**Kick-off: one-handed spoke tension meter**

Wheel builders and repair shops need to compare the spokes of a built bicycle wheel quickly, with one hand on the meter and the other on the spoke key. We will make 3,000 a year. Works cost, assembled and calibrated, should stay under €30.

**Spokes and tension**
- Round steel spokes of 1.5 to 2.3 mm, and bladed spokes up to 4.8 mm wide.
- Tension from 50 to 160 kgf. A conversion table for each spoke section is acceptable.
- The smallest wheels leave 140 mm of straight, clear spoke to work on.

**Reading**
- At 100 kgf on a 2 mm spoke, a change of 10 kgf must be plain to see: at least 1 mm if there is a scale.
- Two mechanics measuring the same 100 kgf spoke should agree within 5%.
- A shop must be able to recalibrate the meter on a reference spoke with a common hand tool, by at least 10% up and down.

**Handling**
- No more than 20 N from the hand in normal use. A hard squeeze of 100 N must do no harm.
- Under 250 g, and within 220 x 170 x 45 mm, to fit the tool drawer.
- It must also hang from a 6 mm hook.

**Duty**
- 100,000 readings.
- Indoor workshop: wet hands, sweat and chain oil. It will not be washed.
- ISO metric fasteners throughout.

Please come back with a layout, the reasons for it, and a check against each line above. Processes and suppliers are open.

The designer's answer:

## What the spoke asks for

A spoke held at two points and pushed in the middle answers with about 4 x tension x deflection / span, plus its bending stiffness. The 140 mm of clear spoke limits the span. I take 102 mm between post centres on a base 122 mm wide.

At 1,000 N and 1.4 mm of deflection:
- Tension gives 4 x 1,000 x 1.4 / 102 = 55 N.
- Bending of a 2 mm spoke gives 48EI/L³ = 7 N/mm, or 10 N.

With a 60 mm span the bending share would rise from about 15% of the force to a third, and the reading would depend much more on the spoke's section.

The load cases are 90 N on the middle post, 45 N on each outer post, and a 100 N squeeze against a stop.

## Who pushes, and what shows the result

| Choice | Option | Outcome |
|---|---|---|
| Load | Hand presses the spoke | Reading follows the hand; rejected |
| | **Spring presses, hand only opens** | Same load for every user |
| Readout | Load cell and display | Electronics strain the €30 aim; rejected |
| | Dial indicator | A bought instrument inside a €30 tool; rejected |
| | **Long lever over an engraved arc** | Two flat plates |
| Spring | Compression spring between the arms | The plates pass over each other and offer no facing edges |
| | **Torsion spring round the pivot** | Leaves the arms free |

The spoke lies over two fixed posts and under a moving post on the lever. A tight spoke bends less and stops the lever further in, so it reads higher.

## Magnifying a tenth of a millimetre

Near 100 kgf, another 10 kgf lifts the spoke about 0.1 mm. The moving post sits 9.5 mm from the pivot and the pointer's tip 167.8 mm, a ratio of 17.7, so the pointer moves about 1.8 mm.

A 15 mm post arm with a 190 mm pointer, about the most that 220 mm of height allows, gives only 1.3 mm. It also raises the full squeeze to about 17 N. The short arm wins on both.

The lever swings 32.5 degrees. This lifts the post 5.3 mm and opens a 2.66 mm gap for the spoke. The pointer's spacer runs in an arc slot in the body, and the slot's ends are both stops.

## A spring that sets the scale

The spring is 2 mm wire, 14 mm mean diameter, with 5.3 turns. Counting a third of each leg, its rate is EI/L = 206,000 x 0.785 / 263 = 614 N mm/rad. Wound 45 degrees at rest, it gives 0.48 N m there and 0.83 N m at full squeeze. That is 87 N at the post and, 77.5 mm up the lever, 11 N at the grip.

An M4 screw pushes one leg through a slotted saddle. Its 8 mm in and 6 mm out turn the leg about +15 and -11 degrees. Against the 65 degrees of wind at 30 divisions, that is +22% and -16% of force.

## Keeping a 160 mm pointer off its scale

The spoke lies in front of the lever and tries to tilt it.

| Pivot | Pointer tilt from 0.03 mm play | Pivot friction at 75 N, coefficient 0.1 |
|---|---|---|
| Hole in the 3 mm lever | 1.6 mm | 20% of spring torque |
| **Bronze bush, 18.9 mm bearing** | 0.26 mm | 6% |

The glide washer under the pointer has 1.2 mm of clearance, so the plain hole would rub. The bush is also the spring's arbor, so its length costs no extra piece.

The pivot nut lies under the spoke's path and stands 3.5 mm off the body. The fixed posts therefore have 4.5 mm collars, which carry the spoke 1 mm above it.

The lever is dog-legged. At full squeeze each grip stops about 4 mm short of the other plate, and the elbow brings the tip back to the scale.

## Pieces and processes at 3,000 a year

The plates hold about 50 cm³: some 135 g in aluminium and nearly 400 g in steel, so the mass limit settles the metal. Laser cutting spares a blanking die for each outline. Moulding tools pay only for the grips, at 6,000 a year from one shape.

| Piece | Material | Process | What it asks of the shape |
|---|---|---|---|
| Body, lever | Aluminium 6061-T6, 3 mm | Laser cut, drilled and reamed in a jig, anodised; body then engraved | One thickness, round corners, fits reamed |
| Fixed posts | Stainless 304 | Turned, riveted | Collar to back the blow |
| Moving post | Stainless 304 | Turned, tapped | Spigot shorter than the plate |
| Lever stud, adjuster stud | Stainless 304 | Turned, knurled, pressed in | Shoulder to seat on |
| Pivot pin, nut, spacer, saddle | Stainless 303 | Turned; saddle also slotted | Stock threads and drills |
| Pivot bush | Phosphor bronze | Turned, reamed, lip rolled over | Hollow lip |
| Spring | Spring steel, blackened | Wire former | Straight legs |
| Pointer | Stainless 304, 3 mm | Laser cut, tapped | Small corner radii |
| Glide washer | PET, 0.5 mm | Steel-rule die | Plain ring |
| Grips | ABS | Injection moulded | Draft, even walls |

**Bought:** M4 x 25 socket screw with locking patch, M3 button and countersunk screws, M3 washer, M5 large washer behind the bush, and a size 4 E-clip.

## Building it from the body outwards

1. Rivet the fixed posts. Press in the adjuster stud, aimed by a jig pin through its cross hole, and run in the calibration screw.
2. Fit the pivot pin from behind and tighten its nut to 0.5 N m with threadlocker.
3. Roll the bush into the lever, press in the lever stud and screw on the moving post.
4. Grease the pin and slide the lever on. Add saddle, slack spring, thrust washer and clip.
5. Fit spacer, glide washer and pointer with their screw and threadlocker. Spring both legs into their seats.
6. Slide the grips on, screw them fast, work the lever, and calibrate on a reference spoke, releasing slowly. Pack the meter with its instruction card.

## Check against the brief

| Target | Verdict |
|---|---|
| Spokes to 2.3 mm, blades to 4.8 mm | Met: 2.66 mm opening, pins 6.5 mm above the collars |
| 50 to 160 kgf | To be tested: a 2 mm spoke should read about 23 to 34 of 49 divisions. The scale bears no kgf, so each spoke section needs a conversion table, still to be measured |
| 140 mm of clear spoke | Met: 122 mm base; 127 mm with the calibration screw backed out |
| 1 mm for 10 kgf | 1.8 mm calculated; to be tested |
| Agreement within 5% | **Missed** unless both release slowly; agreement then to be tested |
| Recalibration of 10% each way | Met: +22%, -16%, with a 3 mm hex key |
| 20 N hand force | Met: 11 N; 13 N with the screw fully in |
| 100 N squeeze | Met: 43 N at the stop; about 11 MPa in the lever beside the grip screw's hole, 6 MPa in the spacer, 6 MPa on the grip's pads, against yields of about 240, 190 and 40 MPa |
| 250 g | About 210 g: plates 135, metal pieces 65, grips 10; to be weighed |
| 220 x 170 x 45 mm | Met: 196 x 147 x 39 mm, lever at rest |
| 6 mm hook | Met: 9 mm hole |
| 100,000 readings | To be tested: spring stress 1,180 MPa at full squeeze, 1,410 MPa with the screw fully in. The wire's grade is still to be chosen, and its fatigue limit checked against these |
| Wet hands, sweat, oil | To be tested: the blackened spring and pointer screw must be kept oiled |
| ISO metric fasteners | Met: M3 and M4 |
| €30 | Not costed: pieces, assembly and calibration must be priced before release. Flat plates, the engraved scale, one grip shape and stock fasteners serve it |

**Must change**
- Friction takes an estimated 11% of the spring's torque. A meter pushed toward zero on the spoke may read 2.5 divisions, or about 27%, below one released slowly. The card in the box therefore asks for a slow release, for readings and for recalibration. The plain bush cannot give agreement within 5% however the lever is let go, so before release two mechanics must show that their slow releases on one 100 kgf spoke agree that closely. Agreement without that care needs less friction, which is still to be worked out. The bush takes 6 of the 11%. The spoke rubs the moving post 4.4 mm below the pivot, and 75 x 0.1 x 4.4 = 33 N mm is the other 5%. That would still cost 1.1 divisions, or 12%, so a rolling pivot is not enough and the rubbing at the posts has to fall too. The model still has the plain bush and plain posts.
- The zero stop has no buffer. Let go from full squeeze off a spoke, the lever brings about 0.37 J to the spacer and the slot's end. That blow is still to be worked out, and a buffer added if they can't take it repeatedly.

**Weak spots I accept**
- Spokes over 2.6 mm do not go in, and the lever stops at 48.5 divisions, short of the last tick.
- Each grip screw's countersink runs out to the grip's rounded edge.
- Turning and reaming tolerances can use up the pivot's small play allowance, so the pins are gauged.

design.py (build123d, millimetres) builds the pieces and their assembly, and ends with product, the parts list, where each made piece names the folder of its shop programs. Its other words: bodies: what moves as one, the first standing still; joins: how the copies of a body hold; joints: a tree, each at 0 in the pose drawn; holds_by: the pair that keeps a setting, or hand, or load; flexible: thin and springy; stops: copies that meet at the end of a range; followers: pushed along until they touch; springs: their two ends; order: each copy with the way it comes from, and how far; show: about six seconds of the product at work; stands: false if it is held, hung or bolted down; comes_out: pulls right out; bends: pressed aside as the other moves; yearly: how many are made in a year; spec: the ratings, loads, sizes and flows of such a product.

FILE: design.py
"""Spoke tension meter: a sprung lever bends a spoke between three posts, and its tip reads on an arc scale."""
from math import acos, asin, cos, degrees, radians, sin, tan

from build123d import *


def polar(r, angle):
    return Vector(r * cos(radians(angle)), r * sin(radians(angle)))


def bearing(v):
    return Vector(1, 0).get_signed_angle(v, Vector(0, 0, 1)) % 360


def tangent(point, centre, r, side):
    """Where a line from point touches a circle; side 1 is anticlockwise about the centre, -1 clockwise."""
    reach = Vector(point) - Vector(centre)
    return Vector(centre) + polar(r, bearing(reach) + side * degrees(acos(r / reach.length)))


# Sizes lie in the plates' plane: x to the right, y toward the scale, z to the front from the body's back.
# Body: x from the middle of the base
PLATE = 3
HEIGHT, BASE_W, HEAD_W = 196, 122, 120
PIVOT = Vector(9.5, 18.5)
NECK_LEFT, NECK_W = -7.5, 30
BASE_R = 10
LEFT_SIDE_H, LEFT_SLOPE, LEFT_CORNER_R = 20.5, 25, 10
RIGHT_SIDE_H, RIGHT_SLOPE, RIGHT_CORNER_R = 33, 22, 15
LEFT_NECK_H, LEFT_NECK_R = 148, 20
RIGHT_NECK_H, RIGHT_NECK_R = 146.5, 15
HEAD_LEFT, HEAD_R = -54.5, 16
ARC_R, ARC_W = HEIGHT - PIVOT.Y - HEAD_R, 8.5
ARC_ENDS = [degrees(acos((x - PIVOT.X) / ARC_R)) for x in (HEAD_LEFT + HEAD_R, HEAD_LEFT + HEAD_W - HEAD_R)]
WINDOW_W, WINDOW_ANGLE = 10, 60
HANG_AT, HANG_D = (2.5, 160), 9
FIXED_AT = [(side * (BASE_W / 2 - BASE_R), BASE_R) for side in (-1, 1)]
ADJUSTER_AT = Vector(46, 31)

TICKS, TICK_GROUP, TICK_STEP, TICK_W = 50, 5, 0.67, 0.5
TICK_R, TICK_LONG, TICK_SHORT, TICK_DEPTH = 169, 5.5, 4, TICK_W / 2

# Turned pieces: their chamfer, and the head of those that are riveted into a countersink
EDGE = 0.3
RIVET_LIP, RIVET_PROUD = 0.6, 0.1

# M3 fasteners: ISO 7380 button screws and an ISO 7089 washer
M3, M3_PITCH, M3_CORE, M3_CLEAR = 3, 0.5, 2.5, 3.2
BUTTON_D, BUTTON_H, WASHER_D, WASHER_T = 5.7, 1.65, 7, 0.5

# Pivot: the nut, at 0.5 N m, draws the pin's flange against the body. The lever turns on a long greased bush,
# which takes the spoke's tilting moment, so that the pointer runs free. The bush is also the spring's arbor.
NUT_AF, NUT_T, NUT_TURN = 8, 3.5, 25
JOURNAL_D, PIVOT_PLAY, END_PLAY = 5, 0.03, 0.2
SPIGOT_D, SPIGOT_L, SPIGOT_PLAY, FLANGE_D, FLANGE_T = 5, 1.5, 0.02, 9, 1
ARBOR_D, ARBOR_L, BUSH_HOLE, LIP_BORE, LIP_DEPTH = 10.5, 17, 8, 6.4, 1.2  # a hollow lip, rolled over in the lever
THRUST_D, THRUST_BORE, THRUST_T = 15, 5.3, 1.2  # ISO 7093 M5; it also keeps the coil on
CLIP_D, CLIP_BORE, CLIP_GAP, CLIP_T, CLIP_GROOVE_W, CLIP_LAND = 9, 4, 3.3, 0.7, 0.75, 1.5  # DIN 6799 size 4
PLATE_GAP = FLANGE_T + RIVET_PROUD
LEVER_Z = -PLATE_GAP - PLATE
THRUST_Z = LEVER_Z - ARBOR_L - THRUST_T
CLIP_Z = THRUST_Z - END_PLAY - CLIP_GROOVE_W
PIN_BACK = CLIP_Z - CLIP_LAND

# Pointer: the glide washer stands clear of the scale, and touches only if the lever is forced back
GLIDE_D = 12.5
GLIDE_T, GLIDE_BORE, GLIDE_CLEAR, GLIDE_PLAY = 0.5, 5.1, 1.2, 0.2
SPACER_D, SPACER_L = 6, PLATE_GAP + PLATE + GLIDE_CLEAR
NOSE_D, NOSE_TOP = 4.8, SPACER_L + GLIDE_T + GLIDE_PLAY  # the spacer's nose takes the clamp past the glide washer
POINTER_SIDE, POINTER_R, POINTER_HEEL_R, POINTER_SINK = 11.5, 0.3, 0.8, 4.4
POINTER_T, POINTER_SCREW_L = 3, 12
OVERRUN = degrees((ARC_W - SPACER_D) / 2 / ARC_R)
ZERO = ARC_ENDS[0] + OVERRUN
SWING = ZERO - ARC_ENDS[1] + OVERRUN

# Lever: from the pivot, its arm along y; at rest it leans left
LEAN = 32
ARM_LEFT, ARM_W, TIP_R = -28.5, 30, 7.5
OUTER_ELBOW_H, INNER_ELBOW_H, HEEL_H, FLARE_H, FLARE_ANGLE, LEVER_R = 133.5, 121.5, 37.5, 43.5, 30, 20
BOSS_R = 13
TIP_AT = polar(ARC_R, ZERO - LEAN)
POST_ARM, POST_DROP = 9.5, 24
MOVING_AT = polar(POST_ARM, 180 + POST_DROP - LEAN)
STUD_AT = Vector(-4, 37.5)

# Posts for round spokes of 1.5 to 2.3 and blades to 4.8 wide: the fixed ones are riveted,
# the moving one sits by its spigot in a reamed hole and is screwed from behind to 1 N m
FIXED_D, COLLAR_D, COLLAR_H, POST_H, MOVING_D = 7, 13, 4.5, 11, 7.5
MOVING_L = PLATE_GAP + PLATE + POST_H
POST_HOLE, POST_SPIGOT_L, POST_SCREW_L, POST_TAP_L, POST_DRILL_L = 5, 2.7, 6, 6, 7.5

# Both spring studs are pressed in by a knurled shank
STUD_HOLE = 5
KNURL_D = STUD_HOLE + 0.02  # as turned; the knurl raises crests that bite into the plate

# Torsion spring: one leg in the lever stud's groove, the other in the saddle's slot
WIRE, BODY_LEG, BODY_LEG_ANGLE = 2, 46, 53.5
COIL_R, COIL_PITCH, COIL_TURNS, LEVER_LEG, PRELOAD = 7, 2.1, 5, 40, 45
STUD_D, STUD_L, GROOVE_D, GROOVE_W, GROOVE_AT = 7.5, 6.5, 5, 2.4, 3.7  # the coil begins behind the post screw's head
COIL_AT = PIVOT + Vector(0, COIL_R - WIRE / 2 - ARBOR_D / 2, LEVER_Z - GROOVE_AT)  # the legs' load holds the coil against the arbor
STUD_REACH = PIVOT + STUD_AT.rotate(Axis.Z, LEAN) - Vector(COIL_AT.X, COIL_AT.Y)
LEVER_LEG_ANGLE = bearing(STUD_REACH) - degrees(asin((COIL_R + WIRE / 2 + GROOVE_D / 2) / STUD_REACH.length))
COIL_ANGLE = 360 * COIL_TURNS + 180 + BODY_LEG_ANGLE - LEVER_LEG_ANGLE
COIL_L = COIL_PITCH * COIL_ANGLE / 360
LEVER_TIP = polar(COIL_R, LEVER_LEG_ANGLE + 90) + polar(LEVER_LEG, LEVER_LEG_ANGLE)
BODY_TIP = polar(COIL_R, BODY_LEG_ANGLE - 90) + polar(BODY_LEG, BODY_LEG_ANGLE) - Vector(0, 0, COIL_L)

# Adjuster: an ISO 4762 M4 screw through the stud turns in a saddle on the spring's leg, so a 3 mm key sets the preload under load
M4, M4_PITCH, M4_CORE, CAL_SCREW_L, CAP_D, CAP_H, CAP_KEY = 4, 0.7, 3.3, 25, 7, 4, 3
CROSS_AT = round(COIL_L - COIL_AT.Z, 1)
ADJUSTER_D, ADJUSTER_L = 8, CROSS_AT + 4.5
SADDLE_D, SADDLE_BORE, SADDLE_SKIRT, SADDLE_WEB, SADDLE_SLOT_W, SADDLE_SLOT_DEPTH = 6, 4.1, 3, 1.5, 2.2, 2.5
SADDLE_TOP = SADDLE_WEB + SADDLE_SLOT_DEPTH
CAL_TIP = (COIL_AT - ADJUSTER_AT).dot(polar(1, BODY_LEG_ANGLE + 90)) - COIL_R - WIRE / 2 - SADDLE_WEB
CAL_TRAVEL = [ADJUSTER_D / 2 + SADDLE_SKIRT - CAL_TIP, CAL_SCREW_L - ADJUSTER_D / 2 - CAL_TIP]

# Grip: x outward from the plate's edge, z from the middle of its groove; its screw clamps the front cheek on the plate
GRIP_H, GRIP_T, GRIP_DRAFT, GRIP_EDGE_R = 77.5, 10, 1, 0.5
GRIP_IN, GRIP_OUT, GRIP_FLAT = 7, 4.5, 20
HORN_AT, HORN_R = Vector(7.5, 32.5), 2.2
GRIP_SCREW_IN, GRIP_HEAD_D, GRIP_HEAD_RIM, GRIP_SINK_D = 3.5, 5.5, 0.2, 5.9
GRIP_SCREW_L, GRIP_HOLE_D, SLIT_W, SLIT_DRAFT = 8, 3.6, PLATE + 0.3, 0.5
SLIT_FLOOR = [(1.5, 12), (0, 13), (0, 16), (1.5, 17), (3, 24), (5.2, 33)]  # an even wall with two pads on the plate's edge
BODY_GRIP = Pos(NECK_LEFT + NECK_W, PIVOT.Y + GRIP_H)
LEVER_GRIP = Pos(ARM_LEFT, GRIP_H) * Rot(0, 0, 180)
BODY_SCREW_AT, LEVER_SCREW_AT = [(grip * Pos(-GRIP_SCREW_IN, 0)).position for grip in (BODY_GRIP, LEVER_GRIP)]


def body_blank():
    half, neck_right = BASE_W / 2, NECK_LEFT + NECK_W
    left_end, right_end = [PIVOT + polar(ARC_R, a) for a in ARC_ENDS]
    left_top, right_top = [PIVOT + polar(ARC_R + HEAD_R, a) for a in ARC_ENDS]
    left_neck, right_neck = (NECK_LEFT, LEFT_NECK_H), (neck_right, RIGHT_NECK_H)
    with BuildSketch() as blank:
        with BuildLine():
            start, end = tangent(left_neck, left_end, HEAD_R, -1), tangent(right_neck, right_end, HEAD_R, 1)
            FilletPolyline(
                start, left_neck, (NECK_LEFT, LEFT_SIDE_H + (half + NECK_LEFT) * tan(radians(LEFT_SLOPE))),
                (-half, LEFT_SIDE_H), (-half, 0), (half, 0), (half, RIGHT_SIDE_H),
                (neck_right, RIGHT_SIDE_H + (half - neck_right) * tan(radians(RIGHT_SLOPE))), right_neck, end,
                radius=[LEFT_NECK_R, LEFT_NECK_R, LEFT_CORNER_R, BASE_R, BASE_R, RIGHT_CORNER_R, RIGHT_NECK_R, RIGHT_NECK_R])
            RadiusArc(end, right_top, -HEAD_R)
            RadiusArc(right_top, left_top, -ARC_R - HEAD_R)
            RadiusArc(left_top, start, -HEAD_R)
        make_face()
        with BuildLine(mode=Mode.PRIVATE):
            scale_arc = CenterArc(PIVOT, ARC_R, ARC_ENDS[1], ARC_ENDS[0] - ARC_ENDS[1])
            post_arc = CenterArc(PIVOT, POST_ARM, 180 - WINDOW_ANGLE / 2, WINDOW_ANGLE)
        SlotArc(scale_arc, ARC_W, mode=Mode.SUBTRACT)
        SlotArc(post_arc, WINDOW_W, mode=Mode.SUBTRACT)
        with Locations(HANG_AT):
            Circle(HANG_D / 2, mode=Mode.SUBTRACT)
    return blank.sketch


def ticks():
    """Each tick's place, with x along it, and its length."""
    return [(Pos(PIVOT) * Rot(0, 0, ZERO - i * TICK_STEP) * Pos(TICK_R, 0), TICK_SHORT if i % TICK_GROUP else TICK_LONG) for i in range(TICKS)]


def tick_groove(length):
    with BuildPart() as groove:
        with BuildSketch(Plane.YZ):
            Polygon((-TICK_W / 2, 0), (0, -TICK_DEPTH), (TICK_W / 2, 0), align=None)
        extrude(amount=(length - TICK_W) / 2, both=True)
        with GridLocations(length - TICK_W, 0, 2, 1):
            Cone(0, TICK_W / 2, TICK_DEPTH, align=(Align.CENTER, Align.CENTER, Align.MAX))
    return groove.part


def make_body():
    grooves = {length: tick_groove(length) for length in (TICK_LONG, TICK_SHORT)}
    with BuildPart() as body:
        extrude(body_blank(), PLATE, dir=(0, 0, 1))
        add([place * Pos(0, 0, PLATE) * grooves[length] for place, length in ticks()], mode=Mode.SUBTRACT)
        for at, d in (PIVOT, SPIGOT_D), (ADJUSTER_AT, STUD_HOLE), (BODY_SCREW_AT, M3):
            with Locations(at):
                Hole(d / 2)
        with Locations(*[Pos(*at) * Rot(180, 0, 0) for at in FIXED_AT]):
            CounterSinkHole(POST_HOLE / 2, POST_HOLE / 2 + RIVET_LIP, counter_sink_angle=90)
    return body.part


def lever_blank():
    arm_right = ARM_LEFT + ARM_W
    outer, inner, heel = (ARM_LEFT, OUTER_ELBOW_H), (arm_right, INNER_ELBOW_H), (ARM_LEFT, HEEL_H)
    hip = (BOSS_R, FLARE_H - (BOSS_R - arm_right) / tan(radians(FLARE_ANGLE)))
    with BuildSketch() as blank:
        with BuildLine():
            left = FilletPolyline(tangent(outer, TIP_AT, TIP_R, -1), outer, heel, tangent(heel, (0, 0), BOSS_R, 1), radius=LEVER_R)
            right = FilletPolyline((BOSS_R, 0), hip, (arm_right, FLARE_H), inner, tangent(inner, TIP_AT, TIP_R, 1), radius=LEVER_R)
            RadiusArc(left @ 1, right @ 0, -BOSS_R)
            RadiusArc(right @ 1, left @ 0, -TIP_R)
        make_face()
    return blank.sketch


def make_lever():
    with BuildPart() as lever:
        extrude(lever_blank(), PLATE, dir=(0, 0, 1))
        for at, d in (MOVING_AT, POST_HOLE), (STUD_AT, STUD_HOLE), (TIP_AT, M3_CLEAR), (LEVER_SCREW_AT, M3):
            with Locations(at):
                Hole(d / 2)
        with Locations((0, 0, PLATE)):
            CounterSinkHole(BUSH_HOLE / 2, BUSH_HOLE / 2 + RIVET_LIP, counter_sink_angle=90)
    return lever.part


def turned(*profile):
    """A solid about z from its corners (diameter, z)."""
    with BuildPart() as piece:
        with BuildSketch(Plane.XZ):
            Polygon((0, profile[0][1]), *[(d / 2, z) for d, z in profile], (0, profile[-1][1]), align=None)
        revolve(axis=Axis.Z)
    return piece.part


def rivet(hole):
    """A shank under a shoulder at z = 0, upset to fill the plate's hole and countersink."""
    head = hole + 2 * RIVET_LIP
    return [(head, -PLATE - RIVET_PROUD), (head, -PLATE), (hole, RIVET_LIP - PLATE), (hole, 0)]


def end(d, z):
    """A chamfered top end."""
    return [(d, z - EDGE), (d - 2 * EDGE, z)]


def shank(d, length):
    """A shank under a shoulder at z = 0, with a lead-in."""
    return [(d - 2 * EDGE, -length), (d, EDGE - length), (d, 0)]


def make_fixed_post():
    return turned(*rivet(POST_HOLE), (COLLAR_D, 0), *end(COLLAR_D, COLLAR_H), (FIXED_D, COLLAR_H), *end(FIXED_D, POST_H))


def make_moving_post():
    with BuildPart() as post:
        add(turned(*shank(POST_HOLE - SPIGOT_PLAY, POST_SPIGOT_L), (MOVING_D, 0), *end(MOVING_D, MOVING_L)))
        with Locations(Pos(0, 0, -POST_SPIGOT_L) * Rot(180, 0, 0)):
            CounterBoreHole(M3_CORE / 2, M3 / 2, POST_TAP_L, POST_DRILL_L)
    return post.part


def make_lever_stud():
    low, high = GROOVE_AT - GROOVE_W / 2, GROOVE_AT + GROOVE_W / 2
    return turned(*shank(KNURL_D, PLATE), (STUD_D, 0), (STUD_D, low), (GROOVE_D, low), (GROOVE_D, high), (STUD_D, high), *end(STUD_D, STUD_L))


def make_adjuster_stud():
    with BuildPart() as stud:
        add(turned(*shank(KNURL_D, PLATE), (ADJUSTER_D, 0), *end(ADJUSTER_D, ADJUSTER_L)))
        with Locations(Pos(0, 0, CROSS_AT) * Rot(0, 90, 0)):
            Hole(M4 / 2)
    return stud.part


def make_calibration_screw():  # ISO 4762 M4
    with BuildPart() as screw:
        add(turned(*shank(M4, CAL_SCREW_L), (CAP_D, 0), *end(CAP_D, CAP_H)))
        with BuildSketch(Plane.XY.offset(CAP_H)):
            RegularPolygon(CAP_KEY / 2, 6, major_radius=False)
        extrude(amount=-CAP_H / 2, mode=Mode.SUBTRACT)
    return screw.part


def make_spring_saddle():
    """z from the floor of its bore, where the screw's tip bears."""
    with BuildPart() as saddle:
        add(turned((SADDLE_D, -SADDLE_SKIRT), *end(SADDLE_D, SADDLE_TOP)))
        Cylinder(SADDLE_BORE / 2, SADDLE_SKIRT, align=(Align.CENTER, Align.CENTER, Align.MAX), mode=Mode.SUBTRACT)
        with Locations((0, 0, SADDLE_TOP)):
            Box(SADDLE_SLOT_W, 2 * SADDLE_D, 2 * SADDLE_SLOT_DEPTH, mode=Mode.SUBTRACT)
    return saddle.part


def pin_back():
    """The pivot pin from its rear end to its flange."""
    journal = JOURNAL_D - PIVOT_PLAY
    return [(journal - 2 * EDGE, PIN_BACK), (journal, PIN_BACK + EDGE), (journal, -FLANGE_T), (FLANGE_D, -FLANGE_T)]


def pin_front():
    """The pivot pin from its flange to its tip; the thread runs out inside the body plate, without a relief."""
    spigot = SPIGOT_D - SPIGOT_PLAY
    return [(FLANGE_D, 0), (spigot, 0), *end(spigot, SPIGOT_L), (M3, SPIGOT_L), *end(M3, PLATE + NUT_T)]


def make_pivot_pin():
    with BuildPart() as pin:
        add(turned(*pin_back(), *pin_front()))
        add(Pos(0, 0, CLIP_Z) * ring(CLIP_D, CLIP_BORE, CLIP_GROOVE_W), mode=Mode.SUBTRACT)
    return pin.part


def make_pivot_bush():
    """z from its shoulder on the lever's back, toward its rear end."""
    lip_z = -PLATE - RIVET_PROUD
    with BuildPart() as bush:
        add(turned(*rivet(BUSH_HOLE), (ARBOR_D, 0), *end(ARBOR_D, ARBOR_L)))
        add(turned((LIP_BORE + 2 * RIVET_LIP, lip_z), (LIP_BORE, lip_z + RIVET_LIP), (LIP_BORE, lip_z + LIP_DEPTH)), mode=Mode.SUBTRACT)
        Hole(JOURNAL_D / 2)
    return bush.part


def make_pivot_nut():
    with BuildPart() as nut:
        with BuildSketch():
            RegularPolygon(NUT_AF / 2, 6, major_radius=False)
            Circle(M3 / 2, mode=Mode.SUBTRACT)
        extrude(amount=NUT_T)
    return nut.part


def ring(outside, bore, length):
    with BuildPart() as piece:
        with BuildSketch():
            Circle(outside / 2)
            Circle(bore / 2, mode=Mode.SUBTRACT)
        extrude(amount=length)
    return piece.part


def make_thrust_washer():
    return ring(THRUST_D, THRUST_BORE, THRUST_T)


def make_pivot_clip():
    with BuildPart() as clip:
        add(ring(CLIP_D, CLIP_BORE, CLIP_T))
        Box(CLIP_D, CLIP_GAP, 4 * CLIP_T, align=(Align.MIN, Align.CENTER, Align.CENTER), mode=Mode.SUBTRACT)
    return clip.part


def make_spacer():
    with BuildPart() as spacer:
        add(turned((SPACER_D, 0), (SPACER_D, SPACER_L), (NOSE_D, SPACER_L), (NOSE_D, NOSE_TOP)))
        Hole(M3_CLEAR / 2)
    return spacer.part


def make_post_washer():  # ISO 7089 M3
    return ring(WASHER_D, M3_CLEAR, WASHER_T)


def make_glide_washer():
    return ring(GLIDE_D, GLIDE_BORE, GLIDE_T)


def pointer_blank():
    with BuildSketch() as blank:
        RegularPolygon(POINTER_SIDE / 2 / cos(radians(30)), 3)
        fillet(blank.vertices().group_by(Axis.X)[0], POINTER_HEEL_R)
        fillet(blank.vertices().sort_by(Axis.X)[-1], POINTER_R)
    return blank.sketch


def make_pointer():
    with BuildPart() as pointer:
        extrude(pointer_blank(), POINTER_T)
        with Locations((0, 0, POINTER_T)):
            CounterSinkHole(M3 / 2, POINTER_SINK / 2, counter_sink_angle=90)
    return pointer.part


def make_spring():
    with BuildPart() as spring:
        with BuildLine() as path:
            coil = Helix(COIL_PITCH, COIL_L, COIL_R, mode=Mode.PRIVATE).mirror(Plane.XY).rotate(Axis.Z, LEVER_LEG_ANGLE + 90)
            leg = Line(LEVER_TIP, coil @ 0)
            add(coil)
            Line(coil @ 1, BODY_TIP)
        with BuildSketch(Plane(LEVER_TIP, z_dir=leg % 0)):
            Circle(WIRE / 2)
        sweep(path=path.wire(), transition=Transition.TRANSFORMED)
        chamfer(spring.faces().filter_by(GeomType.PLANE).edges(), EDGE)
    return spring.part


def slit(reach):
    """The grip's groove for the plate, open toward -x as far as reach."""
    floor = [(x, -y) for x, y in reversed(SLIT_FLOOR)] + SLIT_FLOOR
    half = floor[-1][1]
    with BuildPart() as groove:
        with BuildSketch():
            Polygon(*floor, (-reach, half + reach * tan(radians(GRIP_DRAFT))), (-reach, -half - reach * tan(radians(GRIP_DRAFT))), align=None)
        extrude(amount=GRIP_T, both=True)
        with BuildSketch(Plane.XZ):
            Polygon(*[(x, side * (SLIT_W / 2 - x * tan(radians(SLIT_DRAFT)))) for x, side in ((reach, -1), (reach, 1), (-reach, 1), (-reach, -1))], align=None)
        extrude(amount=2 * half, both=True, mode=Mode.INTERSECT)
    return groove.part

def make_grip():
    def flank(x, y, side):
        """An arc that leaves (x, y) along y and meets the horn's round; side -1 is the grip's back, 1 its hollow."""
        dx, dy = HORN_AT.X - x, HORN_AT.Y - y
        centre = Vector(x + (dx**2 + dy**2 - HORN_R**2) / (2 * (dx + side * HORN_R)), y)
        return TangentArc((x, y), HORN_AT + (centre - HORN_AT).normalized() * side * HORN_R, tangent=(0, 1))

    with BuildPart() as grip:
        with BuildSketch():
            with BuildLine():
                back, hollow = flank(-GRIP_IN, 0, -1), flank(GRIP_OUT, GRIP_FLAT / 2, 1)
                TangentArc(back @ 1, hollow @ 1, tangent=back % 1)
                Line((GRIP_OUT, 0), hollow @ 0)
                mirror(about=Plane.XZ)
            make_face()
        extrude(amount=GRIP_T / 2, taper=GRIP_DRAFT)
        fillet(grip.faces().filter_by(Plane.XY).sort_by(SortBy.AREA)[0].edges(), GRIP_EDGE_R)
        mirror(about=Plane.XY)
        add(slit(2 * GRIP_IN), mode=Mode.SUBTRACT)
        with Locations((-GRIP_SCREW_IN, 0, GRIP_T / 2)):
            CounterSinkHole(GRIP_HOLE_D / 2, GRIP_SINK_D / 2, counter_sink_angle=90)
    return grip.part

def make_grip_screw():  # ISO 7046 M3, cross recess PH1
    with BuildPart() as screw:
        add(turned((M3 - 2 * EDGE, -GRIP_SCREW_L), (M3, EDGE - GRIP_SCREW_L), (M3, (M3 - GRIP_HEAD_D) / 2 - GRIP_HEAD_RIM),
                   (GRIP_HEAD_D, -GRIP_HEAD_RIM), (GRIP_HEAD_D, 0)))
        for plane in Plane.XZ, Plane.YZ:
            with BuildSketch(plane):
                Polygon((-1.6, 0), (-0.5, -1.8), (0.5, -1.8), (1.6, 0), align=None)
            extrude(amount=0.4, both=True, mode=Mode.SUBTRACT)
    return screw.part


def button_screw(length):  # ISO 7380 M3
    with BuildPart() as screw:
        add(turned(*shank(M3, length), (BUTTON_D, 0), (BUTTON_D, BUTTON_H)))
        fillet(screw.edges().sort_by(Axis.Z)[-1], 1.4)
        with BuildSketch(Plane.XY.offset(BUTTON_H)):
            RegularPolygon(1, 6, major_radius=False)
        extrude(amount=-1.1, mode=Mode.SUBTRACT)
    return screw.part


def make_pointer_screw():
    return button_screw(POINTER_SCREW_L)


def make_post_screw():
    return button_screw(POST_SCREW_L)


# Places: the tool is held upright, its face toward -y
BODY = Rot(90, 0, 0)
AXLE = BODY * Pos(PIVOT)
LEVER = AXLE * Pos(0, 0, LEVER_Z) * Rot(0, 0, LEAN)
TIP, POST = LEVER * Pos(TIP_AT), LEVER * Pos(MOVING_AT)
FLIP = Rot(180, 0, 0)
ADJUSTER = BODY * Pos(ADJUSTER_AT) * Rot(0, 0, BODY_LEG_ANGLE + 90) * FLIP
SADDLE = ADJUSTER * Pos(CAL_TIP, 0, CROSS_AT) * Rot(0, 90, 0)
GRIPS = [plate * Pos(0, 0, PLATE - SLIT_W / 2) for plate in (BODY * BODY_GRIP, LEVER * LEVER_GRIP)]
GRIP_SCREW = Pos(-GRIP_SCREW_IN, 0, GRIP_T / 2 + GRIP_HEAD_RIM - (GRIP_SINK_D - GRIP_HEAD_D) / 2) * Rot(0, 0, 45)

if __name__ == "__main__":
    fixed_post, grip, grip_screw = make_fixed_post(), make_grip(), make_grip_screw()
    assembly = Compound(children=[
        BODY * make_body(),  # Body-1
        LEVER * make_lever(),  # Lever-1
        *[BODY * Pos(*at, PLATE) * fixed_post for at in FIXED_AT],  # Fixed post
        POST * Pos(0, 0, PLATE) * make_moving_post(),  # Moving post-1
        POST * FLIP * make_post_washer(),  # Post washer-1
        POST * FLIP * Pos(0, 0, WASHER_T) * make_post_screw(),  # Post screw-1
        LEVER * Pos(STUD_AT) * FLIP * make_lever_stud(),  # Lever stud-1
        ADJUSTER * make_adjuster_stud(),  # Adjuster stud-1
        SADDLE * FLIP * Pos(0, 0, CAL_SCREW_L) * make_calibration_screw(),  # Calibration screw-1
        SADDLE * make_spring_saddle(),  # Spring saddle-1
        AXLE * make_pivot_pin(),  # Pivot pin-1
        AXLE * Pos(0, 0, PLATE) * Rot(0, 0, NUT_TURN) * make_pivot_nut(),  # Pivot nut-1
        LEVER * FLIP * make_pivot_bush(),  # Pivot bush-1
        AXLE * Pos(0, 0, THRUST_Z) * make_thrust_washer(),  # Thrust washer-1
        AXLE * Pos(0, 0, CLIP_Z) * make_pivot_clip(),  # Pivot clip-1
        BODY * Pos(COIL_AT) * make_spring(),  # Spring-1
        TIP * Pos(0, 0, PLATE) * make_spacer(),  # Spacer-1
        TIP * Pos(0, 0, PLATE + SPACER_L) * make_glide_washer(),  # Glide washer-1
        TIP * Pos(0, 0, PLATE + NOSE_TOP) * Rot(0, 0, ZERO - LEAN) * make_pointer(),  # Pointer-1
        TIP * FLIP * make_pointer_screw(),  # Pointer screw-1
        *[place * grip for place in GRIPS],  # Grip
        *[place * GRIP_SCREW * grip_screw for place in GRIPS],  # Grip screw
    ])


def spot(place, at=(0, 0, 0)):
    return tuple((place * Pos(at)).position)


def way(place, direction):
    return tuple(Vector(spot(place, direction)) - place.position)


def thread(male, d, pitch, start, stop):
    return [{"male": male, "d": d, "pitch": pitch, "from": tuple(start), "to": tuple(stop)}]


def made(folder, material, finish, **more):
    return {"folder": folder, "material": material, "finish": finish, **more}


FRONT, BACK = (0, -1, 0), (0, 1, 0)
THROUGH = Vector(0, 0, PLATE)
PUSH = way(SADDLE, (0, 0, 1))
CAL_TURN = [360 * travel / M4_PITCH for travel in (-CAL_TIP - ADJUSTER_D / 2, CAL_TRAVEL[1])]  # from off its thread to seated on its head
READING = 30  # a 2 mm steel spoke at about 100 kgf
product = {
    "name": "Spoke tension meter",
    "yearly": 3000,
    "pieces": {
        # Both plates are deburred and grained on a belt before anodising
        "Body": made("body", "aluminium 6061-T6", "#2574cf brushed anodised aluminium", threads=thread(False, M3, M3_PITCH, BODY_SCREW_AT, BODY_SCREW_AT + THROUGH)),
        "Lever": made("lever", "aluminium 6061-T6", "#242222 brushed anodised aluminium", threads=thread(False, M3, M3_PITCH, LEVER_SCREW_AT, LEVER_SCREW_AT + THROUGH)),
        "Fixed post": made("fixed_post", "stainless steel 304", "stainless steel", set=True),
        "Moving post": made("moving_post", "stainless steel 304", "stainless steel",
                            threads=thread(False, M3, M3_PITCH, (0, 0, -POST_SPIGOT_L), (0, 0, POST_TAP_L - POST_SPIGOT_L))),
        "Lever stud": made("lever_stud", "stainless steel 304", "stainless steel"),
        "Adjuster stud": made("adjuster_stud", "stainless steel 304", "stainless steel",
                              threads=thread(False, M4, M4_PITCH, (-ADJUSTER_D / 2, 0, CROSS_AT), (ADJUSTER_D / 2, 0, CROSS_AT))),
        "Spring saddle": made("spring_saddle", "stainless steel 303", "stainless steel"),
        "Pivot bush": made("pivot_bush", "phosphor bronze", "bronze", set=True),
        "Pivot pin": made("pivot_pin", "stainless steel 303", "stainless steel", threads=thread(True, M3, M3_PITCH, THROUGH, (0, 0, PLATE + NUT_T))),
        "Pivot nut": made("pivot_nut", "stainless steel 303", "stainless steel", threads=thread(False, M3, M3_PITCH, (0, 0, 0), (0, 0, NUT_T))),
        "Spring": made("spring", "spring steel", "blackened steel", flexible=True),
        "Spacer": made("spacer", "stainless steel 303", "stainless steel"),
        "Glide washer": made("glide_washer", "PET", "clear"),
        "Pointer": made("pointer", "stainless steel 304", "stainless steel", threads=thread(False, M3, M3_PITCH, (0, 0, 0), (0, 0, POINTER_T))),
        "Grip": made("grip", "ABS", "black plastic"),
        "Calibration screw": {"bought": f"socket cap screw ISO 4762 M4 x {CAL_SCREW_L}, 8.8, with nylon locking patch along its thread", "material": "bolt steel 23MnB4",
                              "finish": "zinc steel", "grams": 3, "threads": thread(True, M4, M4_PITCH, (0, 0, 0), (0, 0, -CAL_SCREW_L))},
        "Thrust washer": {"bought": "large washer ISO 7093 M5, A2", "material": "stainless steel 304", "finish": "stainless steel", "grams": 1.5},
        "Pivot clip": {"bought": f"DIN6799 {CLIP_BORE}", "finish": "stainless steel", "flexible": True},
        "Post washer": {"bought": "ISO7089 M3", "finish": "stainless steel"},
        "Post screw": {"bought": f"ISO7380 M3x{POST_SCREW_L}", "finish": "stainless steel"},
        "Pointer screw": {"bought": f"ISO7380 M3x{POINTER_SCREW_L}", "finish": "blackened steel"},
        "Grip screw": {"bought": f"countersunk cross-recess screw ISO 7046 M3 x {GRIP_SCREW_L}, A2, with nylon locking patch", "material": "stainless steel 304",
                       "finish": "stainless steel", "grams": 0.5, "threads": thread(True, M3, M3_PITCH, (0, 0, -1.6), (0, 0, -GRIP_SCREW_L))},
    },
    "bodies": {
        "frame": ["Body-1"],
        "lever": ["Lever-1", "Pivot bush-1", "Moving post-1", "Post washer-1", "Post screw-1", "Lever stud-1",
                  "Spacer-1", "Glide washer-1", "Pointer-1", "Pointer screw-1", "Grip-2", "Grip screw-2"],
        "screw": ["Calibration screw-1"],
        "saddle": ["Spring saddle-1"],
    },
    "joins": [["Fixed post-1", "Body-1", "stake"], ["Fixed post-2", "Body-1", "stake"], ["Pivot bush-1", "Lever-1", "stake"],
              ["Adjuster stud-1", "Body-1", "press"], ["Lever stud-1", "Lever-1", "press"],
              ["Pivot nut-1", "Pivot pin-1", "glue"], ["Pointer-1", "Pointer screw-1", "glue"]],  # both are screwed, with threadlocker
    "joints": [{"name": "squeeze", "type": "hinge", "on": "frame", "moves": "lever", "at": spot(AXLE), "axis": BACK, "range": [0, SWING]},
               {"name": "calibrate", "type": "screw", "on": "frame", "moves": "screw", "at": spot(SADDLE), "axis": PUSH, "pitch": M4_PITCH,
                "range": CAL_TURN, "comes_out": True, "holds_by": ["Calibration screw-1", "Adjuster stud-1"]},
               {"name": "preload", "type": "slide", "on": "frame", "moves": "saddle", "at": spot(SADDLE), "axis": PUSH, "range": CAL_TRAVEL}],
    "followers": [{"joint": "preload", "between": ["Spring saddle-1", "Calibration screw-1"], "toward": -1}],
    "stops": [*[{"joint": "squeeze", "at": at, "between": ["Spacer-1", "Body-1"]} for at in (0, SWING)],
              {"joint": "calibrate", "at": CAL_TURN[1], "between": ["Calibration screw-1", "Adjuster stud-1"]},
              {"joint": "preload", "at": CAL_TRAVEL[0], "between": ["Spring saddle-1", "Adjuster stud-1"]}],
    "bends": [["Spring-1", "Calibration screw-1"]],  # the screw pushes the leg ahead of it, through the saddle
    "springs": [{"copy": "Spring-1", "from": ["saddle", spot(BODY, COIL_AT + BODY_TIP)], "to": ["lever", spot(BODY, COIL_AT + LEVER_TIP)]}],
    "order": [
        {"put": ["Body-1"]},
        {"put": ["Fixed post-1", "Fixed post-2"], "from": FRONT, "travel": 15},
        {"put": ["Adjuster stud-1"], "from": BACK, "travel": 15},  # a pin of the press jig in the cross hole aims it at the spring's leg
        {"put": ["Calibration screw-1"], "from": way(SADDLE, (0, 0, -1)), "travel": 25},
        {"put": ["Pivot pin-1"], "from": BACK, "travel": 15},
        {"put": ["Pivot nut-1"], "from": FRONT, "travel": 15},
        {"group": "arm", "steps": [
            {"put": ["Lever-1"]},
            {"put": ["Pivot bush-1", "Lever stud-1"], "from": BACK, "travel": 15},
            {"put": ["Moving post-1"], "from": FRONT, "travel": 15},
            {"put": ["Post washer-1"], "from": BACK, "travel": 20},
            {"put": ["Post screw-1"], "from": BACK, "travel": 30}]},
        {"put": ["@arm"], "from": BACK, "travel": 45},
        {"put": ["Spring saddle-1"], "from": PUSH, "travel": 10},
        {"put": ["Spring-1"], "from": BACK, "travel": 30},  # laid on slack; its legs are sprung into slot and groove once the pointer is on
        {"put": ["Thrust washer-1"], "from": BACK, "travel": 15},
        {"put": ["Pivot clip-1"], "from": (-1, 0, 0), "travel": 15},
        {"put": ["Spacer-1"], "from": FRONT, "travel": 15},
        {"put": ["Pointer screw-1"], "from": BACK, "travel": 15},
        {"put": ["Glide washer-1"], "from": FRONT, "travel": 15},
        {"put": ["Pointer-1"], "from": FRONT, "travel": 15},
        *[{"put": [f"Grip-{i}"], "from": way(place, (1, 0, 0)), "travel": 25} for i, place in enumerate(GRIPS, 1)],
        {"put": ["Grip screw-1", "Grip screw-2"], "from": FRONT, "travel": 15},
    ],
    "show": [{"move": {"squeeze": SWING}, "seconds": 1.5}, {"move": {"squeeze": READING * TICK_STEP}, "seconds": 1.5},
             {"move": {"squeeze": READING * TICK_STEP}, "seconds": 0.8},
             {"move": {"squeeze": SWING}, "seconds": 0.8}, {"move": {"squeeze": 0}, "seconds": 1.5}],
    "stands": False,
    "spec": {
        "size": [None, None, HEIGHT],
        "loads": [{"on": "Moving post-1", "newtons": 90, "way": [0, 0, 1]},
                  *[{"on": f"Fixed post-{i}", "newtons": 45, "way": [0, 0, -1]} for i in (1, 2)],
                  {"joint": "squeeze", "newtons": 100}],
    },
}
